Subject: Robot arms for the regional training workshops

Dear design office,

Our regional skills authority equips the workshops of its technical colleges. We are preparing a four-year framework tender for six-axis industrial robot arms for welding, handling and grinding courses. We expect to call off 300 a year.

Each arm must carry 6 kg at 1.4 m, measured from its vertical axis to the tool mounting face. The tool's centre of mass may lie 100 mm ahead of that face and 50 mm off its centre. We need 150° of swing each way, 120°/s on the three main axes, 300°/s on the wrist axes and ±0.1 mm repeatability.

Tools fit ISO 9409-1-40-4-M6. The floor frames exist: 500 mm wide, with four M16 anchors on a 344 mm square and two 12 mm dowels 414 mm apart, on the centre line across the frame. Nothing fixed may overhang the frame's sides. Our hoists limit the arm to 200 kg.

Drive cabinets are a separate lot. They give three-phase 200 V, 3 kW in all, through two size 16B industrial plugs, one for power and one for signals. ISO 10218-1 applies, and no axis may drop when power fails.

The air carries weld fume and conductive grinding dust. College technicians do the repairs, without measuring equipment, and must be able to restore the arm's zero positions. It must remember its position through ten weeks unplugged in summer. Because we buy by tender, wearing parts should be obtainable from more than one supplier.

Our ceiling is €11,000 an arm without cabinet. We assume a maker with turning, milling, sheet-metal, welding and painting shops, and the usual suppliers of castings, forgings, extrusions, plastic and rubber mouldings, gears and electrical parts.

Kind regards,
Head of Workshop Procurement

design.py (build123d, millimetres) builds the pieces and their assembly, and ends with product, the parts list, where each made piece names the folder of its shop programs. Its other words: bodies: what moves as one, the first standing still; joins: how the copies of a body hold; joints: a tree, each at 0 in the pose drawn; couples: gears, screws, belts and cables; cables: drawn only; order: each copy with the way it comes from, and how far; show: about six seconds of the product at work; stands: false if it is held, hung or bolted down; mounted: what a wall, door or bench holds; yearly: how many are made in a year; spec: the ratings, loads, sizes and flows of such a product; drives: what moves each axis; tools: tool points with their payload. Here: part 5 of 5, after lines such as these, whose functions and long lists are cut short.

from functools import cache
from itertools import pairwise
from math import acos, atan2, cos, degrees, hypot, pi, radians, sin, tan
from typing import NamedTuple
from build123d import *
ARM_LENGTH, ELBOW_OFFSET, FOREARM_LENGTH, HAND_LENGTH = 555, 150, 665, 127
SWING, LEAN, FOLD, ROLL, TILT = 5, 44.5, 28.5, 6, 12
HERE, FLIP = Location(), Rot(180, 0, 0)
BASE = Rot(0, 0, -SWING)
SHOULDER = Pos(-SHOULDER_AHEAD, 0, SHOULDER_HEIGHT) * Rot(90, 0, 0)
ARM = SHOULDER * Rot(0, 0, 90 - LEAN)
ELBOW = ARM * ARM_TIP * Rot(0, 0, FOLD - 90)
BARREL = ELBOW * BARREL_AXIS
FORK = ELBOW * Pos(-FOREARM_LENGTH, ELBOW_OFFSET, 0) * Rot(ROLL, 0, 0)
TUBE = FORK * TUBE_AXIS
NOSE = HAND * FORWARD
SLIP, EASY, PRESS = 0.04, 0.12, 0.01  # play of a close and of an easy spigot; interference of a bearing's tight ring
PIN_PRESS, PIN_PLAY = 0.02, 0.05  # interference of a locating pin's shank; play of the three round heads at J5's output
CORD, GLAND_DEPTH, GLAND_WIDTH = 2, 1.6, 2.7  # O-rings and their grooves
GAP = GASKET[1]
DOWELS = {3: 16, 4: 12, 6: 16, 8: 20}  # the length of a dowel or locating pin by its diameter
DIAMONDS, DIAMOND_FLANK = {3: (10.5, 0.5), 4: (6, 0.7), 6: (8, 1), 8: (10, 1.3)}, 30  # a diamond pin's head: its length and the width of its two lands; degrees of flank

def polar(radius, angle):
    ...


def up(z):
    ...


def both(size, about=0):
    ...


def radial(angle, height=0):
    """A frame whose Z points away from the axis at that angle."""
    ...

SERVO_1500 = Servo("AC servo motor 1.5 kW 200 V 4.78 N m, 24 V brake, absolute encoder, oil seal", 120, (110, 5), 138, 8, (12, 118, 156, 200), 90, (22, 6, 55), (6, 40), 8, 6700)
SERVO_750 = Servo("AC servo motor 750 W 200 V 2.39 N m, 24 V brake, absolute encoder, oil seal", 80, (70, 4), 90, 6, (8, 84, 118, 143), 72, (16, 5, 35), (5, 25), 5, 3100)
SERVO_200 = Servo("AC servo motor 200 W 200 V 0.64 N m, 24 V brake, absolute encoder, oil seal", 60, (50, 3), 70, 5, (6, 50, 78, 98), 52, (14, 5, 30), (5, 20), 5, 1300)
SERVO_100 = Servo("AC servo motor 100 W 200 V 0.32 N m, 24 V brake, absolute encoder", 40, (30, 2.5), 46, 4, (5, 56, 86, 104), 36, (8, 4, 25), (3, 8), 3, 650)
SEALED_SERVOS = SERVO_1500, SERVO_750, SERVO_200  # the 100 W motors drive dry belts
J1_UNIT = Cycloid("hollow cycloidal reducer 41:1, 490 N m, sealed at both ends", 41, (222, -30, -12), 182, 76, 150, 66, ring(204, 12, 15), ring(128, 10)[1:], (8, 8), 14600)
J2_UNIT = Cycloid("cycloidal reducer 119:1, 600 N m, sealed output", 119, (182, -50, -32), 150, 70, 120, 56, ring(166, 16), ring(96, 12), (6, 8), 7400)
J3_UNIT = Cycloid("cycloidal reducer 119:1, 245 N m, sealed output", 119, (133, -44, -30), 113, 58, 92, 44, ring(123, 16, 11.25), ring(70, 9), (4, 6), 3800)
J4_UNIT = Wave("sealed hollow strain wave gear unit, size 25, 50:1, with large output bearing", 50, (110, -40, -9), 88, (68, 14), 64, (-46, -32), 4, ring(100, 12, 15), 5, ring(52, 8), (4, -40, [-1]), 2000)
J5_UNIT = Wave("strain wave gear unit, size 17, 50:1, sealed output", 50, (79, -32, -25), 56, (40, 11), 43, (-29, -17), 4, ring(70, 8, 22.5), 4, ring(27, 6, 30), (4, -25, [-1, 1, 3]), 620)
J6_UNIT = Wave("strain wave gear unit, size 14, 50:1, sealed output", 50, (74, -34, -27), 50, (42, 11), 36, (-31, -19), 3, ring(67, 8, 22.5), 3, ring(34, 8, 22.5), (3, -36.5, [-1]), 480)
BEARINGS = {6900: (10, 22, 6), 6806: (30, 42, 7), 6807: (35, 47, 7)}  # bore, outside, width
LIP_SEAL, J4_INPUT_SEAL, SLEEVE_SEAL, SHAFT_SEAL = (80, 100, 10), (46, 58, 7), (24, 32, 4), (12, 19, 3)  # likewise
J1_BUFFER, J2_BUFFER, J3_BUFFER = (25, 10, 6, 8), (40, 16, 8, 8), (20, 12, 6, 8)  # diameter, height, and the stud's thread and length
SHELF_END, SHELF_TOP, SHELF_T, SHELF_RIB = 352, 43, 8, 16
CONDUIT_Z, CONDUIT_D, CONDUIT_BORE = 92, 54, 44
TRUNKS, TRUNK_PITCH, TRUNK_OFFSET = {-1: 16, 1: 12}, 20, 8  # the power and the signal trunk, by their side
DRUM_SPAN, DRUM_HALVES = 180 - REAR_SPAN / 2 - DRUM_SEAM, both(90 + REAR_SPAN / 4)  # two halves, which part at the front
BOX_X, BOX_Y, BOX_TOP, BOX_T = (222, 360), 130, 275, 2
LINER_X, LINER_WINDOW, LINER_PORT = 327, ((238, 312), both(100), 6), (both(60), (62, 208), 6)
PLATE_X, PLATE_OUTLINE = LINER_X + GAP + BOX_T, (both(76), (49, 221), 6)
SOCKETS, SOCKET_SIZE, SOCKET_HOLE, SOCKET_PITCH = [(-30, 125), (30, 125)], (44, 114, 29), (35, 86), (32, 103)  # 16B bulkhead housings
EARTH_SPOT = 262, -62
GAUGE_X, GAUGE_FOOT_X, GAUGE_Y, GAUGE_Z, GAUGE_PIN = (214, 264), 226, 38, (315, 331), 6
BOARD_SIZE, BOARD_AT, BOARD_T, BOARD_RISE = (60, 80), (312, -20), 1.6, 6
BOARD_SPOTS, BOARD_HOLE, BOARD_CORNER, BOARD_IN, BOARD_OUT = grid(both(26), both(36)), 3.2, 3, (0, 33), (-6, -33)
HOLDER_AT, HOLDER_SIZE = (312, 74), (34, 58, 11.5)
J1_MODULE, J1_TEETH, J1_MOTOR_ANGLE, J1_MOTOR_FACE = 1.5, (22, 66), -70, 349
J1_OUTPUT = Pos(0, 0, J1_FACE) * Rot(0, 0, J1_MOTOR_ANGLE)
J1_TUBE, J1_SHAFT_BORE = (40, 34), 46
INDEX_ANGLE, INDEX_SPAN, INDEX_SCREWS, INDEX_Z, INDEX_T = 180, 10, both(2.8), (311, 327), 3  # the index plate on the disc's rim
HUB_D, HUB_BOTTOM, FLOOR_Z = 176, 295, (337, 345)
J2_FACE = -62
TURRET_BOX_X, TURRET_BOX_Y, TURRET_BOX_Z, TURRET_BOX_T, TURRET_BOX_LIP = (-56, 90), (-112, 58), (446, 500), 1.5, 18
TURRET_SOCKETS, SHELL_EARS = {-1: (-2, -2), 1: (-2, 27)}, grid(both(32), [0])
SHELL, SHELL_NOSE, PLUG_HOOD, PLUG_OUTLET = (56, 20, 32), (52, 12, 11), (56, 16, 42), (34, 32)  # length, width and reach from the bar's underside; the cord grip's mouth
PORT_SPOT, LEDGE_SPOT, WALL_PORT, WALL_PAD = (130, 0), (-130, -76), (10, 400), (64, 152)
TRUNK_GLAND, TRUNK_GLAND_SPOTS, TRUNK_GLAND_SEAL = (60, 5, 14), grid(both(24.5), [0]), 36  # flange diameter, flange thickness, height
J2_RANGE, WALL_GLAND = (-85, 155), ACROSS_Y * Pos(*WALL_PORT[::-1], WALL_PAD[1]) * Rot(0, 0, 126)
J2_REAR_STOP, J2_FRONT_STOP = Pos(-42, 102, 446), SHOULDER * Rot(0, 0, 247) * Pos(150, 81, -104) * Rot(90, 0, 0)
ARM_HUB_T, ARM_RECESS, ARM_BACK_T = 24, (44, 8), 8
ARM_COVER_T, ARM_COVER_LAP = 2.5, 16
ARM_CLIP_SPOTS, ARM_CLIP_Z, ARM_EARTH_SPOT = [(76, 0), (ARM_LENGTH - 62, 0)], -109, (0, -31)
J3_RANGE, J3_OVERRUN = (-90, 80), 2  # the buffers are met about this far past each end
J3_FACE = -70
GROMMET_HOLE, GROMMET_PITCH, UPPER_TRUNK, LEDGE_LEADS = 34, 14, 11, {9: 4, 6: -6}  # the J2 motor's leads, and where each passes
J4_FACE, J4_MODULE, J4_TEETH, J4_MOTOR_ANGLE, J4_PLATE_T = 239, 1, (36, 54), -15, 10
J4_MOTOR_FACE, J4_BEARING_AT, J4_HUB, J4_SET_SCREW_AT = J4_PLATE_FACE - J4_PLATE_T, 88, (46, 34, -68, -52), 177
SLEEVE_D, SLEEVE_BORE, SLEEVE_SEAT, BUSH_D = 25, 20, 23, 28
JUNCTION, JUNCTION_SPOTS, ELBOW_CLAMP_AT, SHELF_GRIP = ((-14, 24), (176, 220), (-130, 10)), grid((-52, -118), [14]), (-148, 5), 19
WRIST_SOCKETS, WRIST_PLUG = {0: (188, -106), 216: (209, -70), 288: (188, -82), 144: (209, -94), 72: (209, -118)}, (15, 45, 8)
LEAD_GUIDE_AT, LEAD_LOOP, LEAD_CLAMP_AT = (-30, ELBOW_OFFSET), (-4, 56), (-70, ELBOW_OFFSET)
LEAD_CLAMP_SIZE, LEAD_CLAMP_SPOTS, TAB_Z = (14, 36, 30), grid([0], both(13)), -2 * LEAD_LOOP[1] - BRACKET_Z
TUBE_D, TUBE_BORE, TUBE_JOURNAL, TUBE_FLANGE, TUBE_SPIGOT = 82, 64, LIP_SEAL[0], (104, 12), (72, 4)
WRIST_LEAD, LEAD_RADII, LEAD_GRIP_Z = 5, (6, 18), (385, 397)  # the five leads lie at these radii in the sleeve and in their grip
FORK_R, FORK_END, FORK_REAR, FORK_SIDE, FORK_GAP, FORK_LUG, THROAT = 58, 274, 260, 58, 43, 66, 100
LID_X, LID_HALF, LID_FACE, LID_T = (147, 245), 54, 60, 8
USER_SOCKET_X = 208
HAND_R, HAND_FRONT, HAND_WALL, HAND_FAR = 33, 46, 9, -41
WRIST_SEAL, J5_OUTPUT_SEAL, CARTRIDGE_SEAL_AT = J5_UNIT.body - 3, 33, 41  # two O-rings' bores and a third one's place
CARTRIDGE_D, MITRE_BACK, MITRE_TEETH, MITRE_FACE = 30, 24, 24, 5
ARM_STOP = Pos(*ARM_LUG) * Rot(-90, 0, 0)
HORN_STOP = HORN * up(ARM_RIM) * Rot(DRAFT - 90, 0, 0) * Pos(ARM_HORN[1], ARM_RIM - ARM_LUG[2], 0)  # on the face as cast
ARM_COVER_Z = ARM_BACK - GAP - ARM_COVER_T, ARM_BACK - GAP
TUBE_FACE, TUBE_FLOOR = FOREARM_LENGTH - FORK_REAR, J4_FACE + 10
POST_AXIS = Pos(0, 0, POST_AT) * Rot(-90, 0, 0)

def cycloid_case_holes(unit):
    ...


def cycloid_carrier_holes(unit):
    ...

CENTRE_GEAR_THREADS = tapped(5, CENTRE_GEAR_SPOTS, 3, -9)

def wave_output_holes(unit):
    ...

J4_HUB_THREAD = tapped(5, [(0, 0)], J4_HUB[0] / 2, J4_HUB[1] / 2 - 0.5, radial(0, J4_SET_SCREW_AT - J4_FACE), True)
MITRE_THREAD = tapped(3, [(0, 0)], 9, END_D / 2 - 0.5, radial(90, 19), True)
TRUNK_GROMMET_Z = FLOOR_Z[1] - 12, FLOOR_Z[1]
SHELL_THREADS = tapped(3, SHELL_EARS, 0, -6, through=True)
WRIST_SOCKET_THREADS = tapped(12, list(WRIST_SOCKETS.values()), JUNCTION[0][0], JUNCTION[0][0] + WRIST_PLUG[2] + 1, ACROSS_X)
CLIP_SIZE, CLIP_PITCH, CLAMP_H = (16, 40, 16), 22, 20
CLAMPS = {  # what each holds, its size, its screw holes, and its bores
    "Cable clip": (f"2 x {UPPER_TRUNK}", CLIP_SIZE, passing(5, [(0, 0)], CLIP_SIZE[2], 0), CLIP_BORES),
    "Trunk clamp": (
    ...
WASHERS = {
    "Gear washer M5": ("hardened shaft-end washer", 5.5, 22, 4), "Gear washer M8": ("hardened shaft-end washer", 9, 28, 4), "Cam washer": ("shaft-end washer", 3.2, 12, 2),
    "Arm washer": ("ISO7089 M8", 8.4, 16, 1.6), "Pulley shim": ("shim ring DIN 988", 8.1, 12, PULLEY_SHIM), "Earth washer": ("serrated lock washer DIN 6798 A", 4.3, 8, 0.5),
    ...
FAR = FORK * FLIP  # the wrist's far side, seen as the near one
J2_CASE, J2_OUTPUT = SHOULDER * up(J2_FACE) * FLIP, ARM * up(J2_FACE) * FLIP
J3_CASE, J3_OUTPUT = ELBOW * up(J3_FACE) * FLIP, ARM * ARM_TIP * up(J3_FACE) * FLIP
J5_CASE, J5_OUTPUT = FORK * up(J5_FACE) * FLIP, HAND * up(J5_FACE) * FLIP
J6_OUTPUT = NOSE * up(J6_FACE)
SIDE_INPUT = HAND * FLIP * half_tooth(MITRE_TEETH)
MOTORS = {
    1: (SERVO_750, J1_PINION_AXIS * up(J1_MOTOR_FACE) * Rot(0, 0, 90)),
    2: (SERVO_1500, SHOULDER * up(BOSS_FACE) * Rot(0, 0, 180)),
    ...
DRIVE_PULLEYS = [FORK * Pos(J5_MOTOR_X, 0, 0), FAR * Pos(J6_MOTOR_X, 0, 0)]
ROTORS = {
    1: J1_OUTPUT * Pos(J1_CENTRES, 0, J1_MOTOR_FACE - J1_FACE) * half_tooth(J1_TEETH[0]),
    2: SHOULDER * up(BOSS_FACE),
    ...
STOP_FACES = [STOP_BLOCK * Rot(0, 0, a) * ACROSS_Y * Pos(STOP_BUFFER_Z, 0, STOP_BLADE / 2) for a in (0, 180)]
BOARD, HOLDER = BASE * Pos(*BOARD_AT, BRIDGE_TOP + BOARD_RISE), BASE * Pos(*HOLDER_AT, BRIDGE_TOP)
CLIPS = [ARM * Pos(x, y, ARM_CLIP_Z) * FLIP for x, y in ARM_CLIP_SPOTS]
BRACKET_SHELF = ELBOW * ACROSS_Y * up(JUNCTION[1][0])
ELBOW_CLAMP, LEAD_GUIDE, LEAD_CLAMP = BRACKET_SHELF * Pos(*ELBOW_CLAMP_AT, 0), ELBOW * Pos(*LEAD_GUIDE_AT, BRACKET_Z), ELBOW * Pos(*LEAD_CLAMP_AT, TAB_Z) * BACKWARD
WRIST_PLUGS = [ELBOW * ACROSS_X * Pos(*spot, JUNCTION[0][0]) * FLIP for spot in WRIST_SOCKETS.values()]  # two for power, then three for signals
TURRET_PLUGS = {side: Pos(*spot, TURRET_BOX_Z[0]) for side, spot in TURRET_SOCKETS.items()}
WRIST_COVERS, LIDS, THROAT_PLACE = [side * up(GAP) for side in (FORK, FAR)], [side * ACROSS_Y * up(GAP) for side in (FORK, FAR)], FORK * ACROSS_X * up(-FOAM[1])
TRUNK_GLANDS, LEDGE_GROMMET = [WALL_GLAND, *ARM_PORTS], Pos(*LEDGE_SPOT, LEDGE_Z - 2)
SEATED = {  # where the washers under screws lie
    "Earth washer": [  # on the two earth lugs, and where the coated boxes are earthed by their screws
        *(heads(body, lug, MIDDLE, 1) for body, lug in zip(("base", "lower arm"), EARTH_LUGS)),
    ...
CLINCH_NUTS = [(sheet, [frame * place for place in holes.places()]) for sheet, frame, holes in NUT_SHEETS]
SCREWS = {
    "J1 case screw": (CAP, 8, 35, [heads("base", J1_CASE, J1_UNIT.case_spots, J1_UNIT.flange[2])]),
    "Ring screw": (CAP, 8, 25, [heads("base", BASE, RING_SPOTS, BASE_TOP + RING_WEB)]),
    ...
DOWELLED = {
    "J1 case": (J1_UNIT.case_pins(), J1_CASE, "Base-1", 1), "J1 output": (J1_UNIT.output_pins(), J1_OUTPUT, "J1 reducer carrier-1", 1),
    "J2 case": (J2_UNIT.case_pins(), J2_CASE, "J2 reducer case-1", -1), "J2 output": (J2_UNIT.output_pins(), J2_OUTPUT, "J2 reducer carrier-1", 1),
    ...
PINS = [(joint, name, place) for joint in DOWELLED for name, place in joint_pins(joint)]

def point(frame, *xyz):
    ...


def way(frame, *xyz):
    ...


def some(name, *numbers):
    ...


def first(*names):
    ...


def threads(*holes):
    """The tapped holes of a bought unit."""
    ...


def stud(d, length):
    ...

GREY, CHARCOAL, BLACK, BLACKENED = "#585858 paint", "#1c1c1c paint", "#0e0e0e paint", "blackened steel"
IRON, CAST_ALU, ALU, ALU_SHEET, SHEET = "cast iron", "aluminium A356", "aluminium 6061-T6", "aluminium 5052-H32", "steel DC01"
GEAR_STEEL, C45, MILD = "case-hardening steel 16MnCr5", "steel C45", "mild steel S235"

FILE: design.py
MADE = {
    "Base": (IRON, GREY), "Top ring": (IRON, GREY), "Drum cover": (SHEET, CHARCOAL), "Rear cover": (SHEET, BLACK), "Stop block": (MILD, BLACKENED),
    "Connector box": (SHEET, GREY), "Connector plate": (SHEET, GREY), "Bridge": (ALU_SHEET, GREY), "Hood": (SHEET, GREY), "Zero gauge": (ALU, GREY),
    "Battery board": ("FR4", "green plastic"), "Centre gear": (GEAR_STEEL, "steel"), "Cable tube": (C45, BLACKENED), "Turret": ("ductile iron", GREY),
    "Turret box": (SHEET, GREY), "Connector bar": (SHEET, "zinc steel"), "Input gear": (GEAR_STEEL, "steel"), "J2 input gear": (GEAR_STEEL, "steel"),
    "J4 pinion": (GEAR_STEEL, "steel"), "Lower arm": (CAST_ALU, "#404040 paint"), "Arm cover": (ALU_SHEET, "#404040 paint"), "Elbow housing": (CAST_ALU, GREY),
    "Side cover": (ALU_SHEET, GREY), "Elbow bracket": (SHEET, GREY), "J4 motor plate": (ALU, GREY), "J4 gear shaft": (GEAR_STEEL, "steel"),
    "Front ring": (ALU, GREY), "Forearm tube": (ALU, GREY), "Cable sleeve": (ALU, "aluminium"), "Post": (ALU, GREY), "Wrist fork": (CAST_ALU, GREY),
    "Wrist cover": (CAST_ALU, BLACK), "Top lid": (ALU_SHEET, GREY), "Bottom lid": (ALU_SHEET, GREY), "Throat cover": (ALU_SHEET, GREY),
    "Motor plate": (MILD, "zinc steel"), "Small pulley": (ALU, "aluminium"), "Large pulley": (ALU, "aluminium"), "Pulley rim": ("structural steel S355", "zinc steel"),
    "J5 bearing cap": (ALU, "aluminium"), "J5 shaft": (C45, "steel"), "Trunnion": (ALU, "aluminium"), "Side shaft": (C45, "steel"), "J6 cartridge": (ALU, "aluminium"),
    "J6 shaft": (C45, "steel"), "Tilting housing": (CAST_ALU, GREY), "Collar": (ALU, "#707070 paint"), "Flange hub": (C45, BLACKENED), "Tool flange": (C45, "zinc steel"),
    "Small arm cover": (ALU_SHEET, "#404040 paint"), "Keeper ring": ("structural steel S355", "zinc steel"), "Turret gasket": ("foam", "black rubber"),
    "Rear pad": (ALU_SHEET, GREY), "Front pad": (ALU_SHEET, GREY),
    **{f"{name} gasket": ("foam" if name == "Throat" else "rubber NBR", "black rubber") for name in ("Arm", "Small arm", "Side", "J4", "Lid", "Throat", "Wrist", "Box", "Plate")},
    "Box liner": (SHEET, GREY), "Hood frame": (SHEET, GREY), "Hood gasket": ("foam", "black rubber"), "Index plate": (SHEET, GREY),
}
SERVOS = {"1500": SERVO_1500, "750": SERVO_750, "200": SERVO_200, "100": SERVO_100}
CYCLOIDS, WAVES = {1: J1_UNIT, 2: J2_UNIT, 3: J3_UNIT}, {4: J4_UNIT, 5: J5_UNIT, 6: J6_UNIT}
RUBBER = {"material": "rubber NBR", "finish": "black rubber"}
O_RINGS = {
    "Cable tube seal": J1_TUBE[0] - 3, "Tube flange seal": J1_UNIT.shaft, "Motor 1500 seal": SERVO_1500.pilot[0], "Motor 750 seal": SERVO_750.pilot[0],
    **{f"J{n} carrier seal": unit.seal() for n, unit in CYCLOIDS.items()}, **{f"J{n} case seal": CYCLOIDS[n].body - 3 for n in (2, 3)},
    "Motor 200 seal": SERVO_200.pilot[0], "Wrist seal": WRIST_SEAL, "J5 output seal": J5_OUTPUT_SEAL, "Cartridge seal": CARTRIDGE_D - 3, "Gland seal": TRUNK_GLAND_SEAL,
}


def unit_parts(prefix, unit, parts):
    """The parts of a bought unit; each is (share of its mass, material, finish, tapped holes)."""
    return {f"{prefix} {part}": {"bought": unit.name, "material": material, "finish": finish, "grams": round(share * unit.grams), **({"threads": threads(*holes)} if threads(*holes) else {})} for part, (share, material, finish, *holes) in parts.items()}


PIECES = {
    **{name: {"folder": name.lower().replace(" ", "_"), "material": material, "finish": finish} for name, (material, finish) in MADE.items()},
    **{name: {"bought": f"{standard} M{m}x{length}", "finish": BLACKENED} for name, (standard, m, length, _) in SCREWS.items()},
    **{name: {"bought": f"ORING {bore}x{CORD}", **RUBBER} for name, bore in O_RINGS.items()},
    **{f"Key {w}x{l}": {"bought": f"parallel key DIN 6885 A {w}x{w}x{l}", "material": "steel", "finish": "steel"} for w, l in (s.key for s in SERVOS.values())},
    **{name: {"bought": "{} {:g} x {:g} x {:g}".format(*sizes), "material": "steel", "finish": "steel"} for name, sizes in WASHERS.items()},
    **{f"Dowel {d}": {"bought": f"ISO2338 {d}x{length}"} for d, length in DOWELS.items()},
    "Stepped pin 4": {"bought": f"hardened and ground round locating dowel pin, shank {4 + PIN_PRESS:g}, length {DOWELS[4]}, head {4 - PIN_PLAY:g} x {DIAMONDS[4][0]:g}", "material": "steel", "finish": "steel"},
    **{
        f"Diamond pin {d}": {"bought": f"hardened and ground diamond locating dowel pin, shank {d + PIN_PRESS:g}, length {DOWELS[d]}, head {d - SLIP:g} x {head:g}, lands {land:g}", "material": "steel", "finish": "steel"}
        for d, (head, land) in DIAMONDS.items()
    },
    "Arm washer": {"bought": WASHERS["Arm washer"][0]},
    "Clinch nut": {"bought": "CLINCH M4"},
    "Snap ring": {"bought": f"flat snap ring SW {BEARINGS[6807][0]} for shafts", "material": "spring steel", "finish": BLACKENED, "flexible": True},
    "Sleeve bush": {"bought": f"polymer plain bush {SLEEVE_SEAL[0]} x {BUSH_D} x {J4_PLATE_T - SLEEVE_SEAL[2]}", "material": "acetal (POM)", "finish": "black plastic"},
    **{f"Bearing {n} {side} ring": {"bought": f"ball bearing {n}-2RS C3", "material": "steel", "finish": "steel"} for n in BEARINGS for side in ("inner", "outer")},
    **{
        name: {"bought": f"polyurethane buffer {d} x {height} with M{thread} stud", "material": "TPU", "finish": "black rubber", "threads": stud(thread, length)}
        for name, (d, height, thread, length) in (("J1 buffer", J1_BUFFER), ("J2 buffer", J2_BUFFER), ("Buffer", J3_BUFFER))
    },
    "Base socket": {"bought": "heavy-duty modular bulkhead socket, size 16B, 3 poles 40 A, 6 poles 16 A, 24 poles 10 A and earth, 250 V, keyed, with flange gasket, IP65", "material": "aluminium", "finish": "grey paint", "grams": 220},
    "Signal socket": {"bought": "heavy-duty bulkhead socket, size 16B, 40 poles, 10 A 250 V, keyed, with flange gasket, IP65", "material": "aluminium", "finish": "grey paint", "grams": 220},
    "Earth lug": {"bought": "ring terminal M4", "material": "copper", "finish": "zinc steel"},
    "Conduit": {"bought": "corrugated conduit NW48 with gasketed flange fitting and two-hole sealing cord grip, IP65", "material": "PA6", "finish": "black plastic"},
    "Gauge pin": {"bought": f"ISO2338 {GAUGE_PIN}x30"},
    "Board spacer": {"bought": f"nylon spacer 3.2 x 6 x {BOARD_RISE}", "material": "PA6", "finish": "white plastic"},
    "Cell holder": {"bought": "battery holder with spring clips, 2 x AA wired apart, with three-core lead and keyed plug", "material": "PP", "finish": "black plastic"},
    "Cell": {"bought": "primary lithium cell ER14505, 3.6 V 2.4 Ah", "material": "steel", "finish": "#5a3fa0 plastic", "grams": 19},
    **{
        f"Turret {kind} {half}": {"bought": f"keyed latching crimp connector pair, {poles}, with split hoods and cord grips", "material": "PA6", "finish": "black plastic", "grams": 40, **more}
        for kind, poles in (("power", "2 x 12 poles at 4.2 mm, 9 A 600 V"), ("signal", "2 x 16 poles at 3 mm, 5 A 250 V"))
        for half, more in (("socket", {"threads": threads(SHELL_THREADS)}), ("plug", {}))
    },
    "Elbow connector": {"bought": "potted distribution box with five M12 sockets and six moulded-in cables, IP67", "material": "PA6", "finish": "#585858 plastic", "grams": 300, "threads": threads(WRIST_SOCKET_THREADS)},
    **{
        f"Wrist {kind} plug": {"bought": f"moulded M12 plug, {poles}", "material": "PA6", "finish": "black plastic", "grams": 15, "threads": stud(12, WRIST_PLUG[2])}
        for kind, poles in (("power", "IEC 61076-2-111 M-coded, 5 poles and earth, 8 A 630 V"), ("signal", "IEC 61076-2-101 A-coded, 8 poles, 2 A 30 V"))
    },
    "User socket": {"bought": "panel socket M12, 8 poles, 2 A", "material": "brass", "finish": GREY, "grams": 25, "threads": stud(12, LID_T + 3)},
    "Breather": {"bought": "breather cap M20", "material": "aluminium", "finish": GREY, "threads": stud(20, 10)},
    "Trunk gland": {"bought": f"split flange gland {GROMMET_HOLE} with clamping insert for cables 2 x {UPPER_TRUNK}, IP65", "material": "PA6", "finish": "black plastic"},
    "Ledge grommet": {"bought": "split sealing grommet {} for cables {} + {}".format(GROMMET_HOLE, *LEDGE_LEADS), **RUBBER},
    "Trunk grommet": {"bought": "split sealing grommet {} for cables {} + {}".format(J1_TUBE[1], *TRUNKS.values()), **RUBBER},
    "Lead grip": {"bought": f"split strain-relief grommet {TUBE_BORE} for cables 5 x {WRIST_LEAD}", **RUBBER},
    **{name: {"bought": f"lined split cable clamp {holds}", "material": "PP", "finish": "black plastic", **({"threads": threads(holes)} if threads(holes) else {})} for name, (holds, _, holes, *_) in CLAMPS.items()},
    **{name: {"bought": "radial shaft seal {} x {} x {}".format(*sizes), **RUBBER} for name, sizes in (("Lip seal", LIP_SEAL), ("Sleeve seal", SLEEVE_SEAL), ("Shaft seal", SHAFT_SEAL))},
    "J4 input seal": {"bought": J4_UNIT.name, **RUBBER},
    **{f"J{n} reducer seal": {"bought": unit.name, **RUBBER} for n, unit in (CYCLOIDS | WAVES).items() if unit is not J4_UNIT},
    **{f"Motor {size} oil seal": {"bought": servo.name, **RUBBER} for size, servo in SERVOS.items() if servo in SEALED_SERVOS},
    "J5 belt": {"bought": "timing belt 550-5M-9", "material": "rubber CR", "finish": "black rubber"},
    "J6 belt": {"bought": "timing belt 400-5M-9", "material": "rubber CR", "finish": "black rubber"},
    "Mitre gear": {"bought": "hardened mitre gear, module 1, 24 teeth, bore 8 with keyway", "material": "steel", "finish": "steel", "threads": threads(MITRE_THREAD)},
}
for size, servo in SERVOS.items():
    PIECES |= unit_parts(f"Motor {size}", servo, {
        "housing": (0.25, "aluminium", BLACK), "stator": (0.28, "steel", "copper"), "rotor": (0.2, "steel", "steel", servo.end_hole()),
        "bearing": (0.01, "steel", "steel"), "brake": (0.2, "steel", BLACK), "encoder": (0.05, "PA6", CHARCOAL),
    })
for n, unit in CYCLOIDS.items():
    PIECES |= unit_parts(f"J{n}", unit, {
        "reducer case": (0.4, "steel", BLACKENED, cycloid_case_holes(unit)), "main bearing": (0.02, "steel", "steel"), "cycloid disc": (0.09, "steel", "steel"),
        "reducer carrier": (0.29, "steel", "steel", *cycloid_carrier_holes(unit)), "eccentric shaft": (0.09, "steel", "steel", *[CENTRE_GEAR_THREADS] * (n == 1)),
    })
for n, unit in WAVES.items():
    PIECES |= unit_parts(f"J{n}", unit, {
        "circular spline": (0.58, "steel", BLACKENED), "crossed roller bearing": (0.04, "steel", "steel"),
        "flexspline": (0.19, "steel", "steel", wave_output_holes(unit)), "wave generator": (0.19, "steel", "steel", *[J4_HUB_THREAD] * (n == 4)),
    })

MOTOR_COPIES = {1: ("750", 1), 2: ("1500", 1), 3: ("750", 2), 4: ("200", 1), 5: ("100", 1), 6: ("100", 2)}


def motor_part(axis, part):
    size, n = MOTOR_COPIES[axis]
    return f"Motor {size} {part}-{n}"


def stator(axis):
    """What stands still in a motor."""
    size, n = MOTOR_COPIES[axis]
    parts = ["housing", "stator", "brake", "encoder", *["oil seal"] * (SERVOS[size] in SEALED_SERVOS)]
    return [*(motor_part(axis, part) for part in parts), *some(f"Motor {size} bearing", 2 * n - 1, 2 * n)]


def rotor_key(axis):
    return "Key {}x{}-{}".format(*MOTORS[axis][0].key, MOTOR_COPIES[axis][1])


def case(n):
    """What stands still in a reducer."""
    seals = first("J4 input seal") if n == 4 else some(f"J{n} reducer seal", 1, *[2] * (n == 1))
    parts = [f"J{n} reducer case-1", *some(f"J{n} main bearing", 1, 2)] if n in CYCLOIDS else first(f"J{n} circular spline", f"J{n} crossed roller bearing")
    return [*parts, *seals]


def output(n):
    return [f"J{n} reducer carrier-1", *some(f"J{n} cycloid disc", 1, 2)] if n in CYCLOIDS else first(f"J{n} flexspline")


def cam(n):
    return f"J{n} eccentric shaft-1" if n in CYCLOIDS else f"J{n} wave generator-1"


SETS = {name: sets for name, (*_, sets) in SCREWS.items()} | SEATED


def one_set(name, k):
    """The copies in a set of screws, washers or nuts."""
    sets = SETS.get(name, CLINCH_NUTS)
    before = sum(len(places) for _, places in sets[:k])
    return some(name, *range(before + 1, before + len(sets[k][1]) + 1))


def pin_copies(joint):
    names = [name for _, name, _ in PINS]
    return [f"{name}-{names[: k + 1].count(name)}" for k, (owner, name, _) in enumerate(PINS) if owner == joint]


INNER, OUTER = "Bearing 6900 inner ring", "Bearing 6900 outer ring"
WHEELS = {1: ["Input gear-1"], 2: ["J2 input gear-1"], 3: ["Input gear-2"], 4: ["J4 pinion-1"], 5: ["Small pulley-1", "Pulley rim-1"], 6: ["Small pulley-2", "Pulley rim-2"]}
BODIES = {
    "base": first("Base", "Top ring", "Bridge"),
    "turret": [
        *first("Turret", "Index plate", "Turret box", "Connector bar", "Breather", "Cable tube", "Cable tube seal", "Tube flange seal", "J1 carrier seal", "J2 case seal", "Motor 1500 seal", "Motor 750 seal"),
        *first("Turret gasket", "Trunk clamp", "Trunk grommet", "Trunk gland", "Gland seal", "Ledge grommet"), *output(1), *case(2), *stator(1), *stator(2), *some("J2 buffer", 1, 2),
        *first("Turret power socket", "Turret power plug", "Turret signal socket", "Turret signal plug"),
    ],
    "lower arm": [
        *first("Lower arm", "Arm cover", "Small arm cover", "Arm gasket", "Small arm gasket", "J2 carrier seal", "J3 carrier seal"),
        *output(2), *output(3), *some("Buffer", 1, 2), *some("Trunk gland", 2, 3), *some("Gland seal", 2, 3), *some("Cable clip", 1, 2), "Earth lug-2",
    ],
    "elbow": [
        *first("Elbow housing", "Side cover", "Elbow bracket", "Elbow connector", "J4 motor plate", "Sleeve bush", "Front ring", "Lip seal", "J3 case seal", "Bearing 6807 outer ring"),
        *first("Side gasket", "J4 gasket", "Keeper ring", "Sleeve seal", "Motor 200 seal", "Elbow clamp", "Lead clamp", "Lead guide"), *case(3), *case(4), *stator(3), *stator(4), "Motor 750 seal-2",
        *some("Wrist power plug", 1, 2), *some("Wrist signal plug", 1, 2, 3),
    ],
    "forearm": [
        *first("Forearm tube", "Cable sleeve", "Lead grip", "Post", "Wrist fork", "Top lid", "Bottom lid", "User socket", "Throat cover", "Throat gasket", "J5 belt", "J6 belt", "J5 bearing cap", "Trunnion", "Bearing 6806 inner ring"),
        *(copy for name in ("Wrist cover", "Wrist gasket", "Lid gasket", "Motor plate", "Shaft seal") for copy in some(name, 1, 2)),
        *output(4), *case(5), *stator(5), *stator(6), *some(OUTER, 1, 2, 3, 4), *some("Wrist seal", 1, 2, 3),
    ],
    "hand": [*first("Tilting housing", "Bearing 6806 outer ring", "J6 cartridge", "Collar", "J5 output seal", "Cartridge seal"), *output(5), *case(6), *some(OUTER, 5, 6), "Wrist seal-4"],
    "flange": [*first("Tool flange", "Flange hub"), *output(6)],
    **{f"J{n} rotor": [motor_part(n, "rotor"), rotor_key(n), *WHEELS[n], *[cam(n)] * (n in (2, 3))] for n in MOTORS},
    "J1 input": ["Centre gear-1", cam(1)],
    "J4 input": [*first("J4 gear shaft", "Bearing 6807 inner ring", "Snap ring"), cam(4)],
    "J5 input": [*first("J5 shaft", "Large pulley", "Short spacer", "Pulley shim"), "Pulley rim-4", cam(5), *some(INNER, 1, 2), *some("Key 3x8", 3, 4)],
    "J6 side shaft": ["Side shaft-1", "Long spacer-1", "Small pulley-3", "Pulley rim-3", "Mitre gear-1", *some(INNER, 3, 4), *some("Key 3x8", 5, 6)],
    "J6 input": ["J6 shaft-1", "J6 spacer-1", "Mitre gear-2", cam(6), *some(INNER, 5, 6), *some("Key 3x8", 7, 8)],
}
for name, sets in SETS.items():
    for k, (body, _) in enumerate(sets):
        BODIES[body] += one_set(name, k)
for joint, (_, _, host, _) in DOWELLED.items():
    next(copies for copies in BODIES.values() if host in copies).extend(pin_copies(joint))
for k, (sheet, _) in enumerate(CLINCH_NUTS):
    next((copies for copies in BODIES.values() if sheet in copies), BODIES["base"]).extend(one_set("Clinch nut", k))


def hinge(name, on, moves, frame, limits=None, pose=0):
    """A hinge about a frame's Z; its limits count from the axis's zero."""
    return {"name": name, "type": "hinge", "on": on, "moves": moves, "at": point(frame), "axis": way(frame), **({"range": [a - pose for a in limits]} if limits else {})}


def spinner(name, on, frame):
    return hinge(name, on, name, frame)


def reducer(n, follows, sense=-1):
    return {"follows": follows, "drive": f"J{n}", "ratio": sense * (CYCLOIDS | WAVES)[n].ratio, "between": [cam(n), output(n)[-1]], "unit": True}


def drive(n, rated, peak, speed, **more):
    return {"joint": f"J{n}", "by": [motor_part(n, "stator"), motor_part(n, "rotor")], "rated": rated, "peak": peak, "speed": speed, "brake": True, **more}


def put(copies, frame, travel, *direction):
    """A step of the order: the copies come from that direction of the frame, or from its +Z."""
    return {"put": [copies] if isinstance(copies, str) else list(copies), "from": way(frame, *direction), "travel": travel}


def led(copies, frame, *moves):
    """A step of several straight moves in a frame's directions, listed from the copies' place outward."""
    return {"put": [copies] if isinstance(copies, str) else copies, "path": [point(Rot(*frame.orientation), *move) for move in moves]}


def start(*copies):
    return {"put": list(copies)}


def screwed(name, k=0, clear=10):
    _, _, length, sets = SCREWS[name]
    return put(one_set(name, k), sets[k][1][0], length + clear)


def laid(washer, k=0, travel=15):
    return put(one_set(washer, k), SEATED[washer][k][1][0], travel)


def pinned(joint):
    pins, frame, _, side = DOWELLED[joint]
    return put(pin_copies(joint), frame * pins.frame, DOWELS[pins.d], 0, 0, side)


def covered(cover, seal, frame, travel, *direction):
    return [put(copy, frame, travel, *direction) for copy in (seal, cover)]


def clinch(k):
    return put(one_set("Clinch nut", k), CLINCH_NUTS[k][1][0], 10)


def into_box(name, k=0):
    """Screws and washers inside the connector box come in through the port in its rear wall."""
    middle, places = Vector(sum(LINER_WINDOW[0]) / 2, 0, sum(LINER_PORT[1]) / 2), [BASE.inverse() * place for place in SETS[name][k][1]]
    lifts = [(place.position, (place * up(20)).position) for place in places]
    return [led(copy, BASE, lifted - seat, middle - lifted, (120, 0, 0)) for copy, (seat, lifted) in zip(one_set(name, k), lifts)]


def gland_on(k):
    return [*covered(f"Trunk gland-{k + 1}", f"Gland seal-{k + 1}", TRUNK_GLANDS[k], 15), screwed("Gland screw", k)]


def drum_shell_on(copy, angle, k):
    return [put(copy, BASE * radial(angle), 160), screwed("Drum screw", k), screwed("Drum screw", k + 1)]


def group(name, steps_, frame, travel, *direction):
    """Built aside, then put in as one."""
    return [{"group": name, "steps": steps_}, put("@" + name, frame, travel, *direction)]


def stretched(copy):
    # An O-ring or the snap ring is spread and slipped over the free end of its seat, on the bench.
    return {"put": [copy], "in_place": "opened"}


def whole(n):
    return [*case(n), *output(n), cam(n)]


def geared_motor(n, k):
    size = f"M{MOTORS[n][0].end_screw}"
    bench = [start(*stator(n), motor_part(n, "rotor")), put(rotor_key(n), ROTORS[n], 10, 1, 0, 0), put(WHEELS[n], ROTORS[n], 60, *DOWN)]
    return [*bench, laid(f"Gear washer {size}", k), screwed(f"Gear screw {size}", k)]


def belt_motor(n):
    k, frame = n - 5, DRIVE_PULLEYS[n - 5]
    bench = [start(*stator(n), motor_part(n, "rotor")), put(f"Motor plate-{k + 1}", frame, 30), screwed("Motor screw M4", k), put(rotor_key(n), frame, 10, 1, 0, 0), put(WHEELS[n][0], frame, 30)]
    return [*group(f"J{n} motor", bench, frame, 125), screwed("Motor plate screw", k)]


def bearing(n):
    return [f"{OUTER}-{n}", f"{INNER}-{n}"]


DOWN, REAR, SIDEWAYS = (0, 0, -1), (1, 0, 0), (1, 0, 0)
ORDER = [
    start("Base-1"), pinned("J1 case"), pinned("ring"),
    *group("J1 reducer", [
        start(*whole(1)), put("Centre gear-1", HERE, 20), screwed("Centre gear screw"), put("Tube flange seal-1", HERE, 10, *DOWN), put("Cable tube-1", HERE, 135, *DOWN), screwed("Cable tube screw"),
        laid("Sealing washer"), screwed("Drain plug"), stretched("Cable tube seal-1"), put("J1 carrier seal-1", HERE, 60), pinned("J1 output"),
    ], HERE, 70),
    screwed("J1 case screw"), put("Rear cover-1", HERE, 320),
    put("Top ring-1", HERE, 100), screwed("Ring screw"), pinned("bridge"),
    put(first("Rear pad", "Front pad"), HERE, 10), screwed("Pad screw"),
    put("Turret-1", HERE, 80), laid("Carrier washer"), screwed("J1 carrier screw"), screwed("Grease plug"),
    {"group": "J1 stop", "steps": [start("Stop block-1"), *[put(f"J1 buffer-{k + 1}", face, 15) for k, face in enumerate(STOP_FACES)]]},
    led("@J1 stop", BASE, (0, 0, -20), (-4, 0, 0), (0, 0, -48), (-70, 0, 0)), screwed("Stop screw"),
    screwed("Drum screw"), screwed("Drum screw", 1), *drum_shell_on("Drum cover-1", DRUM_HALVES[0], 2), *drum_shell_on("Drum cover-2", DRUM_HALVES[1], 4),
    # The main trunks are fed down the J1 tube, crimp contacts first, until the bar with their sockets lies on the deck; their grommet is pressed in round them, then their clamp is closed through the bar.
    put("Trunk grommet-1", HERE, 120), put("Trunk clamp-1", HERE, 110),
    *group("turret sockets", [start("Connector bar-1"), put(first("Turret power socket", "Turret signal socket"), HERE, 20, *DOWN), screwed("Shell screw")], HERE, 45),
    screwed("Bar screw"), screwed("Trunk clamp screw", clear=90),
    put("Motor 750 seal-1", HERE, 110), *group("J1 motor", geared_motor(1, 0), HERE, 150), screwed("Motor screw M6"),
    put("J2 buffer-1", J2_REAR_STOP, 15), put("J2 buffer-2", J2_FRONT_STOP, 15), put("Breather-1", HERE, 20), put("Ledge grommet-1", HERE, 12),
    put("Index plate-1", radial(INDEX_ANGLE), 20), screwed("Index screw"), screwed("Index screw", 1),
    *group("J2 reducer", [
        start(*whole(2)), stretched("J2 case seal-1"), put("J2 carrier seal-1", J2_CASE, 10), pinned("J2 case"), pinned("J2 output"), screwed("Grease plug", 6),
    ], J2_CASE, 90),
    screwed("J2 case screw"), put("Lower arm-1", J2_CASE, 80), laid("Arm washer", travel=65), screwed("Arm screw"),
    put("Buffer-1", ARM * ARM_STOP, 15), put("Buffer-2", ARM * HORN_STOP, 15),
    put("Motor 1500 seal-1", SHOULDER, 10), *group("J2 motor", geared_motor(2, 0), SHOULDER, 80), screwed("Motor screw M8"),
    screwed("Grease plug", 1), screwed("Grease plug", 2),
    *group("elbow", [
        start("Elbow housing-1"),
        *group("J3 reducer", [
            start(*whole(3)), stretched("J3 case seal-1"), put("J3 carrier seal-1", J3_CASE, 10), pinned("J3 case"), pinned("J3 output"), screwed("Grease plug", 7),
        ], J3_CASE, 110),
        screwed("J3 case screw"), screwed("Grease plug", 3),
        *group("J4 reducer", [start(*whole(4)), pinned("J4 case")], BARREL, 80), screwed("J4 case screw"),
        *group("J4 shaft", [
            start("J4 gear shaft-1"), put("Keeper ring-1", BARREL, 110), put(first("Bearing 6807 outer ring", "Bearing 6807 inner ring"), BARREL, 105), stretched("Snap ring-1"),
        ], BARREL, 140, *DOWN),
        screwed("Keeper screw", clear=35), screwed("J4 set screw"), pinned("J4 plate"), put("J4 gasket-1", BARREL, 15, *DOWN),
        *group("J4 plate", [start("J4 motor plate-1"), put("Sleeve bush-1", BARREL, 15, *DOWN), put("Sleeve seal-1", BARREL, 10), screwed("Grease plug", 8)], BARREL, 70, *DOWN),
        screwed("J4 plate screw"), put("Motor 200 seal-1", BARREL, 10, *DOWN), *group("J4 motor", geared_motor(4, 2), BARREL, 70, *DOWN), screwed("Motor screw M5"),
        *group("bracket", [start("Elbow bracket-1"), clinch(5), clinch(6), put("Lead guide-1", ELBOW, 10), screwed("Lead guide screw")], BARREL, 50, *DOWN),
        screwed("Bracket screw"),
        pinned("front ring"), *group("front ring", [start("Front ring-1"), put("Lip seal-1", BARREL, 15, *DOWN)], BARREL, 20), screwed("Front ring screw"),
        *covered("Side cover-1", "Side gasket-1", ELBOW, 10), screwed("Side cover screw"),
    ], ELBOW, 60),
    laid("Arm washer", 1, 60), screwed("Arm screw", 1), put("Motor 750 seal-2", ELBOW, 90), *group("J3 motor", geared_motor(3, 1), ELBOW, 130), screwed("Motor screw M6", 1),
    *group("tube", [start("Forearm tube-1"), pinned("J4 output"), put("Cable sleeve-1", TUBE, 20, *DOWN), pinned("fork")], TUBE, 220), screwed("Tube screw"),
    screwed("Post stud"), put("Post-1", TUBE * POST_AXIS, 15), put("Lead grip-1", TUBE, 35),
    put("Wrist fork-1", TUBE, 25), screwed("Fork screw"), *covered("Throat cover-1", "Throat gasket-1", TUBE, 165), screwed("Throat screw"), pinned("J5 case"),
    *group("tilting housing", [start("Tilting housing-1"), screwed("Grease plug", 4), screwed("Grease plug", 5), pinned("J6 case")], NOSE, 100),
    *group("J5 reducer", [start(*case(5), *output(5)), stretched("Wrist seal-1"), put("Wrist seal-2", FORK, 10), put("J5 output seal-1", J5_OUTPUT, 10), pinned("J5 output")], FORK, 40),
    screwed("J5 output screw"),
    *group("J5 cap", [
        start("J5 bearing cap-1"), put("Shaft seal-1", FORK, 15),
        *group("J5 shaft", [start("J5 shaft-1"), put(bearing(1), FORK, 35), put("Short spacer-1", FORK, 30)], FORK, 35, *DOWN), put(bearing(2), FORK, 20), put("Pulley shim-1", FORK, 15),
        put(some("Key 3x8", 3, 4), FORK, 8, *SIDEWAYS), put(cam(5), FORK, 20, *DOWN), laid("Cam washer"), screwed("Cam screw"),
    ], FORK, 25),
    screwed("J5 case screw"), put("Large pulley-1", FORK, 20),
    put(first("Bearing 6806 outer ring", "Bearing 6806 inner ring"), FAR, 35),

    *group("trunnion", [
        start("Trunnion-1"), stretched("Wrist seal-3"), put("Shaft seal-2", FAR, 15, *DOWN),
        *group("side shaft", [start("Side shaft-1"), put(bearing(3), FAR, 65), put("Long spacer-1", FAR, 60)], FAR, 65, *DOWN), put(bearing(4), FAR, 35),
        put(some("Key 3x8", 5, 6), SIDE_INPUT, 8, *SIDEWAYS), put("Mitre gear-1", FAR, 20, *DOWN), screwed("Mitre set screw"),
    ], FAR, 60),
    screwed("Trunnion screw"), put("Small pulley-3", FAR, 30),
    *group("J6 cartridge", [
        start("J6 cartridge-1"), stretched("Cartridge seal-1"),
        *group("J6 shaft", [start("J6 shaft-1"), put(bearing(6), NOSE, 50, *DOWN), put("J6 spacer-1", NOSE, 45, *DOWN)], NOSE, 50), put(bearing(5), NOSE, 25, *DOWN),
        put(some("Key 3x8", 7, 8), NOSE, 8, *SIDEWAYS), put("Mitre gear-2", NOSE, 20, *DOWN), screwed("Mitre set screw", 1), put(cam(6), NOSE, 20), laid("Cam washer", 1), screwed("Cam screw", 1),
    ], NOSE, 50),
    *group("J6 reducer", [start(*case(6), *output(6)), put("Wrist seal-4", NOSE, 10, *DOWN), pinned("J6 output")], NOSE, 25),
    put("Collar-1", NOSE, 50), screwed("Collar screw"), *group("flange hub", [start("Flange hub-1"), pinned("flange")], NOSE, 15),
    put("Tool flange-1", NOSE, 15), screwed("Flange screw"),
    *belt_motor(5), *belt_motor(6), put("J5 belt-1", FORK, 20), put("J6 belt-1", FAR, 20),
    put(some("Pulley rim", 1, 4), FORK, 10), put(some("Pulley rim", 2, 3), FAR, 10), *[screwed("Pulley screw", k) for k in range(4)],
    *covered("Wrist cover-1", "Wrist gasket-1", FORK, 40), screwed("Wrist cover screw"), *covered("Wrist cover-2", "Wrist gasket-2", FAR, 40), screwed("Wrist cover screw", 1),
    *covered("Top lid-1", "Lid gasket-1", LIDS[0], 10), screwed("Lid screw"), put("User socket-1", LIDS[0], 20), *covered("Bottom lid-1", "Lid gasket-2", LIDS[1], 10), screwed("Lid screw", 1),
    # The upper trunks are drawn in from the elbow; their plugs pass the glands' holes endwise, and get their hoods in the turret.
    put(first("Elbow connector", "Elbow clamp"), BRACKET_SHELF, 50), screwed("Junction screw", clear=30), screwed("Junction screw", 1),
    put(some("Cable clip", 1, 2), CLIPS[0], 45), screwed("Clip screw"), put("Earth lug-2", CLIPS[0], 65), laid("Earth washer", 1, 65), screwed("Earth screw", 1),
    put("Arm gasket-1", CLIPS[0], 10), *group("arm cover", [start("Arm cover-1"), clinch(3)], CLIPS[0], 10), screwed("Arm cover screw"),
    put("Small arm gasket-1", CLIPS[0], 10), *group("small arm cover", [start("Small arm cover-1"), clinch(4)], CLIPS[0], 10), screwed("Arm cover screw", 1),
    *gland_on(2), *gland_on(1), *gland_on(0), put(first("Turret power plug", "Turret signal plug"), HERE, 20),
    put("Lead clamp-1", LEAD_CLAMP, 10), screwed("Lead clamp screw"), put([*some("Wrist power plug", 1, 2), *some("Wrist signal plug", 1, 2, 3)], WRIST_PLUGS[0], 20),
    put("Turret gasket-1", HERE, 10), led("Turret box-1", HERE, (0, 0, 26), (15, 0, 0), (0, 0, 27), (0, -280, 0)), laid("Earth washer", 4), screwed("Turret box screw"),
    put("Box gasket-1", HERE, 10),
    *group("box", [start("Connector box-1"), put("Box liner-1", BASE, 140, *REAR), clinch(0), led(one_set("Clinch nut", 1), BASE, (-40, 0, 0), (0, 0, 260))], HERE, 20),
    *into_box("Earth washer", 2), *into_box("Box screw"), put("Earth lug-1", HERE, 260), *into_box("Earth washer"), *into_box("Earth screw"),
    led("Conduit-1", BASE, (80, 0, 0), (0, 0, 20), (140, 0, 0)), *into_box("Socket screw"),
    put("Box gasket-2", HERE, 10), put("Bridge-1", BASE, 60, *REAR), *into_box("Bridge screw"), pinned("gauge"),
    put("Plate gasket-1", BASE, 40, *REAR), *group("plate", [start("Connector plate-1"), clinch(2)], BASE, 40, *REAR), laid("Earth washer", 3), screwed("Box screw", 1),
    put(first("Base socket", "Signal socket"), BASE, 25, *REAR), screwed("Socket screw", 1),
    *group("gauge", [start("Zero gauge-1"), put("Gauge pin-1", BASE, 20, -1, 0, 0)], HERE, 20), screwed("Gauge screw", clear=25),
    put(some("Board spacer", 1, 2, 3, 4), HERE, 10), put("Battery board-1", HERE, 10), screwed("Board screw"),
    put("Cell holder-1", HERE, 10), screwed("Holder screw"), put(some("Cell", 1, 2), HERE, 20),
    put("Hood gasket-1", HERE, 30), *group("hood", [start("Hood-1"), put("Hood frame-1", HERE, 30, *DOWN)], HERE, 55), screwed("Hood screw"), screwed("Hood screw", 1),
]

JOINS = [
    ["Box liner-1", "Connector box-1", "weld"], ["Hood frame-1", "Hood-1", "weld"],  # TIG, tight all round
    ["Gauge pin-1", "Zero gauge-1", "press"], ["Lip seal-1", "Front ring-1", "press"], ["Cable sleeve-1", "Forearm tube-1", "press"], ["Lead grip-1", "Forearm tube-1", "press"],
    ["Sleeve bush-1", "J4 motor plate-1", "press"], ["Sleeve seal-1", "J4 motor plate-1", "press"], ["Shaft seal-1", "J5 bearing cap-1", "press"], ["Shaft seal-2", "Trunnion-1", "press"],
    *[[pin, host, "press"] for joint, (_, _, host, _) in DOWELLED.items() for pin in pin_copies(joint)],
    *[[nut, sheet, "press"] for k, (sheet, _) in enumerate(CLINCH_NUTS) for nut in one_set("Clinch nut", k)],
    ["Ledge grommet-1", "Turret-1", "press"], ["Trunk grommet-1", "Cable tube-1", "press"],
    *[[cell, "Cell holder-1", "snap"] for cell in some("Cell", 1, 2)],
    *[[f"{INNER}-{k + 1}", shaft, "press"] for k, shaft in enumerate(first(*["J5 shaft"] * 2, *["Side shaft"] * 2, *["J6 shaft"] * 2))],
    ["Bearing 6806 outer ring-1", "Tilting housing-1", "press"], ["Bearing 6807 inner ring-1", "J4 gear shaft-1", "press"],
]


def cable(d, finish, *stations):
    """Each station is (body, frame, point, direction)."""
    return {"d": d, "finish": finish, "through": [[body, point(frame, *at), way(frame, *toward)] for body, frame, at, toward in stations]}


def run(body, frame, *stations):
    return [(body, frame, *station) for station in stations]


def at_plug(body, axis, which, face):
    """The station at which a lead ends, on that face of a motor's plug."""
    servo, frame = MOTORS[axis]
    middle, size = servo.plug(which)
    return body, frame, tuple(middle + Vector(face) * size / 2), tuple(-Vector(face))


X, Y, Z = (1, 0, 0), (0, 1, 0), (0, 0, 1)
NX, NY, NZ = (-1, 0, 0), (0, -1, 0), (0, 0, -1)
SHEATH, LIGHT_SHEATH = "black rubber", "#6a6a6a plastic"
SHELL_UNDER = TURRET_BOX_Z[0] - SHELL[2]
COLUMN_LOOP = [
    ((152, 0, CONDUIT_Z), NX), ((80, -46, 86), (-0.6, -0.8, 0)), ((-5, -95, 80), NX), ((-104, 0, 88), Y),
    ((0, 108, 106), (1, 0, 0.1)), ((55, 108, 112), (1, 0, 0.1)), ((109, 54, 122), (0, -1, 0.1)), ((55, 0, 130), NX),
]
J2_LOOP = [((-58, 265, 393), (-3, 1, 0)), ((-161, 266, 486), (-0.1, -0.2, 1))]
TURRET_RUNS = {-1: [((66, 36, 402), Y), ((40, 92, 404), (-1, 1, 0))], 1: [((42, 58, 402), (-2, 3, -0.5))]}


def main_trunk(side):
    """From a socket in the box through the conduit, once round the column, and up the J1 tube to its clamp: 1 m of it takes J1's twist."""
    left = -side * TRUNK_OFFSET
    return cable(
        TRUNKS[side], SHEATH, *run("base", BASE, ((PLATE_X - 16, SOCKETS[side > 0][0], CONDUIT_Z + 6), NX), ((BOX_X[0] + 5, side * TRUNK_PITCH / 2, CONDUIT_Z), NX)),
        *run("base", BASE, *[((x - left * toward[1], y + left * toward[0], z), toward) for (x, y, z), toward in COLUMN_LOOP], ((0, -left, 185), Z)),
        *run("turret", HERE, ((0, -left, TRUNK_GROMMET_Z[0]), Z), ((0, -left, FLOOR_Z[1] + CLAMP_H), Z), ((0, TURRET_SOCKETS[side][1], SHELL_UNDER), (0, 0.4 * (side > 0), 1))),
    )


def branch(side, axis):
    """The station at which a lead of J1 or J2 leaves the shell of that side's turret socket."""
    return "turret", TURRET_PLUGS[side], ({1: -12, 2: -22}[axis], 0, -SHELL[2]), NZ


def shoulder_loop(side):
    """A trunk's stations in the free loop at J2, along which the pair's twist from mid-range is spread."""
    across, before, twist = Vector(way(WALL_GLAND, 0, side, 0)) * GROMMET_PITCH / 2, Vector(Y), (-LEAN - sum(J2_RANGE) / 2) / (len(J2_LOOP) + 1)
    for at, toward in ((Vector(at), Vector(toward)) for at, toward in J2_LOOP):
        across = across.rotate(Axis((0, 0, 0), before.cross(toward)), before.get_angle(toward)).rotate(Axis((0, 0, 0), toward), twist)
        before = toward
        yield tuple(at + across), tuple(toward)


def upper_trunk(side):
    """From its plug in the turret, into the lower arm on the J2 axis, out on the J3 axis, and to the elbow."""
    s, wide, clip, port, out = side * GROMMET_PITCH / 2, side * CLIP_PITCH / 2, ARM_CLIP_Z - CLIP_SIZE[2] / 2, ARM_COVER_Z[0], TRUNK_GLAND[2]
    clipped = [((cx + dx, cy + wide, clip), X) for cx, cy in ARM_CLIP_SPOTS for dx in both(CLIP_SIZE[0] / 2)]
    (mouth, high), (z, x), y, bend = PLUG_OUTLET, ELBOW_CLAMP_AT, JUNCTION[1][0] + CLIP_SIZE[2] / 2, 3 * UPPER_TRUNK + 1
    return cable(
        UPPER_TRUNK, SHEATH,
        *run("turret", TURRET_PLUGS[side], ((mouth, 0, high), X), ((mouth + bend, 0, high - bend), NZ)), *run("turret", HERE, *TURRET_RUNS[side]),
        *run("turret", WALL_GLAND, ((0, s, -ARM_COVER_T), Z), ((0, s, out), Z)), *run("turret", HERE, *shoulder_loop(side)),
        *run("lower arm", ARM, ((0, s, port - out), Z), ((0, s, port), Z), ((36, 1.2 * s, clip + 3), X), *clipped[:2], ((280, wide - 25, clip), X), *clipped[2:]),
        *run("lower arm", ARM, ((ARM_LENGTH - 35, 1.5 * s, clip + 2), X), ((ARM_LENGTH, s, port), NZ), ((ARM_LENGTH, s, port - out), NZ)),
        *run("elbow", ELBOW, ((x / 2 - 1.2 * s, y / 2, port - out - y / 2 - 0.3 * s), Y), *[((x - wide, y, end), Z) for end in (z - CLIP_SIZE[0] / 2, JUNCTION[2][0])]),
    )


def wrist_lead(angle, *end):
    """From its plug at the elbow through its clamp, round the free loop, along the J4 sleeve and the forearm tube, and through its grip into the fork."""
    (y, z), (x, radius), (front, rear) = polar(LEAD_RADII[0], angle), LEAD_LOOP, both(LEAD_CLAMP_SIZE[0] / 2, LEAD_CLAMP_AT[0])
    plug, clamp = Vector(front, *WRIST_SOCKETS[angle]), Vector(front, ELBOW_OFFSET + y, -2 * radius - z)
    crest = (plug + clamp) / 2 - Vector((plug - clamp).length / 2, 0, 0)
    return cable(
        WRIST_LEAD, SHEATH,
        *run("elbow", ELBOW, ((JUNCTION[0][0] - WRIST_PLUG[1], plug.Y, plug.Z), NX), (plug, NX), (crest, clamp - plug), (clamp, X), ((rear, clamp.Y, clamp.Z), X)),
        *run("elbow", ELBOW, ((x, clamp.Y, clamp.Z), X), ((x + radius + z, clamp.Y, -radius), Z), ((x, clamp.Y, z), NX)),
        *run("forearm", FORK, ((FOREARM_LENGTH - TUBE_FLOOR, y, z), NX), *[((FOREARM_LENGTH - face, *polar(LEAD_RADII[1], angle)), NX) for face in LEAD_GRIP_Z]), *end,
    )


# Rails, all from the cabinet through the two sockets in the box:
#   motor power, 3 x 200 V from one drive for each axis; rated / peak: J1 and J3 4.5 / 14 A, J2 9 / 27 A, J4 1.6 / 5 A, J5 and J6 1 / 3 A
#     in the base's power socket J2 has the 40 A poles, J1 and J3 the 16 A poles, and all else 10 A poles; J1 and J2 run unbroken from there to their motors' plugs
#     the turret's power plug has J3 on two 9 A poles a phase, J4 to J6 on one, four brake pairs and earth (24); its signal plug four encoders and the user socket (32)
#     at the elbow J3 and J4 run through; J5 and J6 each have an M12 plug for phases, brake and earth and one for the encoder, and the user socket has the fifth
#   brakes, 24 V 2.5 A from the cabinet's safety relay, one switched pair in each motor's power lead
#   encoders, 5 V 0.6 A and one RS-485 pair each, from their drives; 3.6 V stand-by from the battery board
#   user socket, 24 V 2 A and six signals, from the cabinet's inputs and outputs
# The stop buttons on cabinet and pendant open two contactors ahead of the drives and drop the brake rail.
# Earth comes with the power socket. It goes to the lug on the base, and by a core in every motor lead to that motor's frame and the link that carries it.
# The lower arm, which carries no motor, has a lug of its own on a core that leaves the power trunk at the first clip.
# All moving cables are torsion cable for 360 degrees a metre. Free between their clamps are 0.41 m for J2's 120 degrees each way, 0.29 m for J3's 90 and 0.6 m for J4's 210.
CABLES = [
    main_trunk(-1), main_trunk(1), upper_trunk(-1), upper_trunk(1),
    cable(3, "#b8c020 plastic", *run("base", BASE, ((PLATE_X - 16, -40, 88), NX), ((280, EARTH_SPOT[1], 60), (-1, 0, -1)), ((EARTH_SPOT[0] + 5, EARTH_SPOT[1], SHELF_TOP + 2), (-1, 0, -0.3)))),
    cable(3, "#b8c020 plastic", *run("lower arm", ARM, ((ARM_CLIP_SPOTS[0][0] - CLIP_SIZE[0] / 2, -18, ARM_CLIP_Z - 8), NX), ((30, -24, -104), (-1, -0.2, 0.6)), ((ARM_EARTH_SPOT[0] + 5, ARM_EARTH_SPOT[1], J2_FACE - ARM_HUB_T - 2), (-1, -0.2, 0.3)))),
    cable(3, "red plastic", *run("base", HOLDER, ((0, -HOLDER_SIZE[1] / 2, 6), NY)), *run("base", BOARD, ((*BOARD_IN, 6), NY))),
    cable(5, SHEATH, *run("base", BOARD, ((*BOARD_OUT, 6), NY)), *run("base", BASE, ((290, -82, 285), NZ), ((290, -60, 210), (0, 1, -1.5)), ((PLATE_X - 16, SOCKETS[1][0], 155), X))),
    cable(8, SHEATH, branch(-1, 1), *run("turret", HERE, ((-19.5, -27, 388), (-2, -9, 0)), ((-25, -52.5, 414), Z)), at_plug("turret", 1, 0, NZ)),
    cable(6, SHEATH, branch(1, 1), *run("turret", HERE, ((-24, -18, 376), (-1, -6, 0)), ((-26, -72, 420), Z)), at_plug("turret", 1, 1, NZ)),
    cable(9, SHEATH, branch(-1, 2), *run("turret", HERE, ((-54, -22, 378), (-3, -2, 0)), ((LEDGE_SPOT[0] + LEDGE_LEADS[9], LEDGE_SPOT[1], 470), Z), ((-130, -108, 502), (-0.2, -1, 0))), at_plug("turret", 2, 0, NZ)),
    cable(6, SHEATH, branch(1, 2), *run("turret", HERE, ((-56, 2, 378), (-1, -1, 0)), ((LEDGE_SPOT[0] + LEDGE_LEADS[6], LEDGE_SPOT[1], 470), Z), ((-143, -96, 492), (-0.3, -1, 0)), ((-150, -165, 472), (0, -1, -0.2)), ((-150, -208, 465), NY)), at_plug("turret", 2, 1, Y)),
    cable(8, LIGHT_SHEATH, *run("elbow", ELBOW, ((-9, 213, 10), Z), ((-13, 190, 66), (0, -1, 1)), ((-10, 130, 92), (0.1, -1, 0.15)), ((6, 92, 104), (0.2, -1, 0.3))), at_plug("elbow", 3, 0, Y)),
    cable(6, LIGHT_SHEATH, *run("elbow", ELBOW, ((18, 186, 10), Z), ((27, 190, 56), (0.1, 0, 1)), ((30, 150, 92), (0.15, -1, 0.3)), ((34, 100, 118), (-0.2, -1, 0.5)), ((11, 80, 133), (-1, -0.4, 0.3))), at_plug("elbow", 3, 1, Y)),
    cable(5, SHEATH, *run("elbow", ELBOW, ((-9, 184, 10), Z)), at_plug("elbow", 4, 0, NZ)),
    cable(4, SHEATH, *run("elbow", ELBOW, ((24, 190, 2), X), ((44, 204, 26), (0.2, 0.2, 1))), at_plug("elbow", 4, 1, Y)),
    wrist_lead(72, *run("forearm", FORK, ((240, 18, 15), (-1, 0.5, 0)), ((USER_SOCKET_X, LID_FACE + GAP - 3, 0), Y))),
    wrist_lead(0, *run("forearm", FORK, ((222, 25, 4), NX)), at_plug("forearm", 5, 0, NZ)),
    wrist_lead(288, *run("forearm", FORK, ((231, 24, -13), (-1, 0.1, 0))), at_plug("forearm", 5, 1, NZ)),
    wrist_lead(216, *run("forearm", FAR, ((222, 25, 2), NX), ((164, 25, 4), NX)), at_plug("forearm", 6, 0, NZ)),
    wrist_lead(144, *run("forearm", FAR, ((222, 25, -12), NX), ((176, 25, -14), NX)), at_plug("forearm", 6, 1, NZ)),
]

product = {
    "name": "Six-axis industrial robot arm",
    "yearly": 300,
    "pieces": PIECES,
    "bodies": BODIES,
    "joins": JOINS,
    "joints": [
        hinge("J1", "base", "turret", J1_OUTPUT, (-170, 170), SWING),
        hinge("J2", "turret", "lower arm", SHOULDER * up(J2_FACE + 30), J2_RANGE, -LEAN),
        hinge("J3", "lower arm", "elbow", ELBOW * up(J3_FACE + 30), J3_RANGE, FOLD),
        hinge("J4", "elbow", "forearm", BARREL * up(J4_FACE - 8) * FLIP, (-210, 210), ROLL),
        hinge("J5", "forearm", "hand", FORK, (-130, 130), -TILT),
        hinge("J6", "hand", "flange", J6_OUTPUT * up(-8), (-2700, 2700)),
        spinner("J1 input", "turret", J1_OUTPUT), spinner("J1 rotor", "turret", ROTORS[1]),
        spinner("J2 rotor", "turret", ROTORS[2]), spinner("J3 rotor", "elbow", ROTORS[3]),
        spinner("J4 input", "elbow", BARREL * up(J4_BEARING_AT) * FLIP), spinner("J4 rotor", "elbow", ROTORS[4]),
        spinner("J5 input", "forearm", FORK * up(FORK_SIDE)), spinner("J5 rotor", "forearm", DRIVE_PULLEYS[0] * up(FORK_SIDE)),
        # The side shaft runs in the forearm's trunnion, so that J5 turns J6 a little and the controller takes this out; it is hinged on the hand, on the same axis
        spinner("J6 input", "hand", NOSE * up(HAND_FRONT)), spinner("J6 side shaft", "hand", FAR * up(FORK_GAP)), spinner("J6 rotor", "forearm", DRIVE_PULLEYS[1] * up(FORK_SIDE)),
    ],
    "couples": [
        # At J3 the motor rides on the reducer's case and the carrier stands, so rotor and joint turn the same way.
        reducer(1, "J1 input"), reducer(2, "J2 rotor"), reducer(3, "J3 rotor", 1), reducer(4, "J4 input"), reducer(5, "J5 input"), reducer(6, "J6 input"),
        {"follows": "J1 rotor", "drive": "J1 input", "ratio": -J1_TEETH[1] / J1_TEETH[0], "between": ["Input gear-1", "Centre gear-1"]},
        {"follows": "J4 rotor", "drive": "J4 input", "ratio": -J4_TEETH[1] / J4_TEETH[0], "between": ["J4 pinion-1", "J4 gear shaft-1"]},
        {"follows": "J5 rotor", "drive": "J5 input", "between": ["Small pulley-1", "Large pulley-1"], "belt": "J5 belt-1"},
        {"follows": "J6 side shaft", "drive": "J6 input", "ratio": -1, "between": ["Mitre gear-1", "Mitre gear-2"]},
        {"follows": "J6 rotor", "drive": "J6 side shaft", "between": ["Small pulley-2", "Small pulley-3"], "belt": "J6 belt-1"},
    ],
    # Motor torque x ratio x efficiency (0.8 cycloidal, 0.75 strain wave), or the reducer's rating where that is lower.
    "drives": [drive(1, 235, 700, 140), drive(2, 450, 1360, 160), drive(3, 227, 610, 170), drive(4, 36, 98, 450), drive(5, 20, 44, 375), drive(6, 7, 23, 550, **{"with": "J5"})],
    "tools": [{"on": "Tool flange-1", "at": point(NOSE, 0, 0, HAND_LENGTH), "payload_kg": 6}],
    "cables": CABLES,
    "order": ORDER,
    "show": [
        {"move": {"J1": 50, "J2": 75, "J3": -10, "J4": -6, "J5": 52, "J6": 45}, "seconds": 1.3},
        {"move": {"J2": 92, "J3": -18, "J5": 44}, "seconds": 0.5},
        {"move": {"J2": 55, "J3": -15, "J5": 75}, "seconds": 0.6},
        {"move": {"J1": -125, "J4": 84, "J5": 12, "J6": -180}, "seconds": 1.5},
        {"move": {"J2": 90, "J3": -18, "J4": -6, "J5": 46, "J6": -90}, "seconds": 0.9},
        {"move": {"J1": 0, "J2": 0, "J3": 0, "J4": 0, "J5": 0, "J6": 0}, "seconds": 1.5},
    ],
    "stands": False,
    "mounted": ["Base-1"],
    "spec": {"grams": 163000, "volts": 200, "watts": 3000, "mates": [["Tool flange-1", "PCD 40"]]},
}
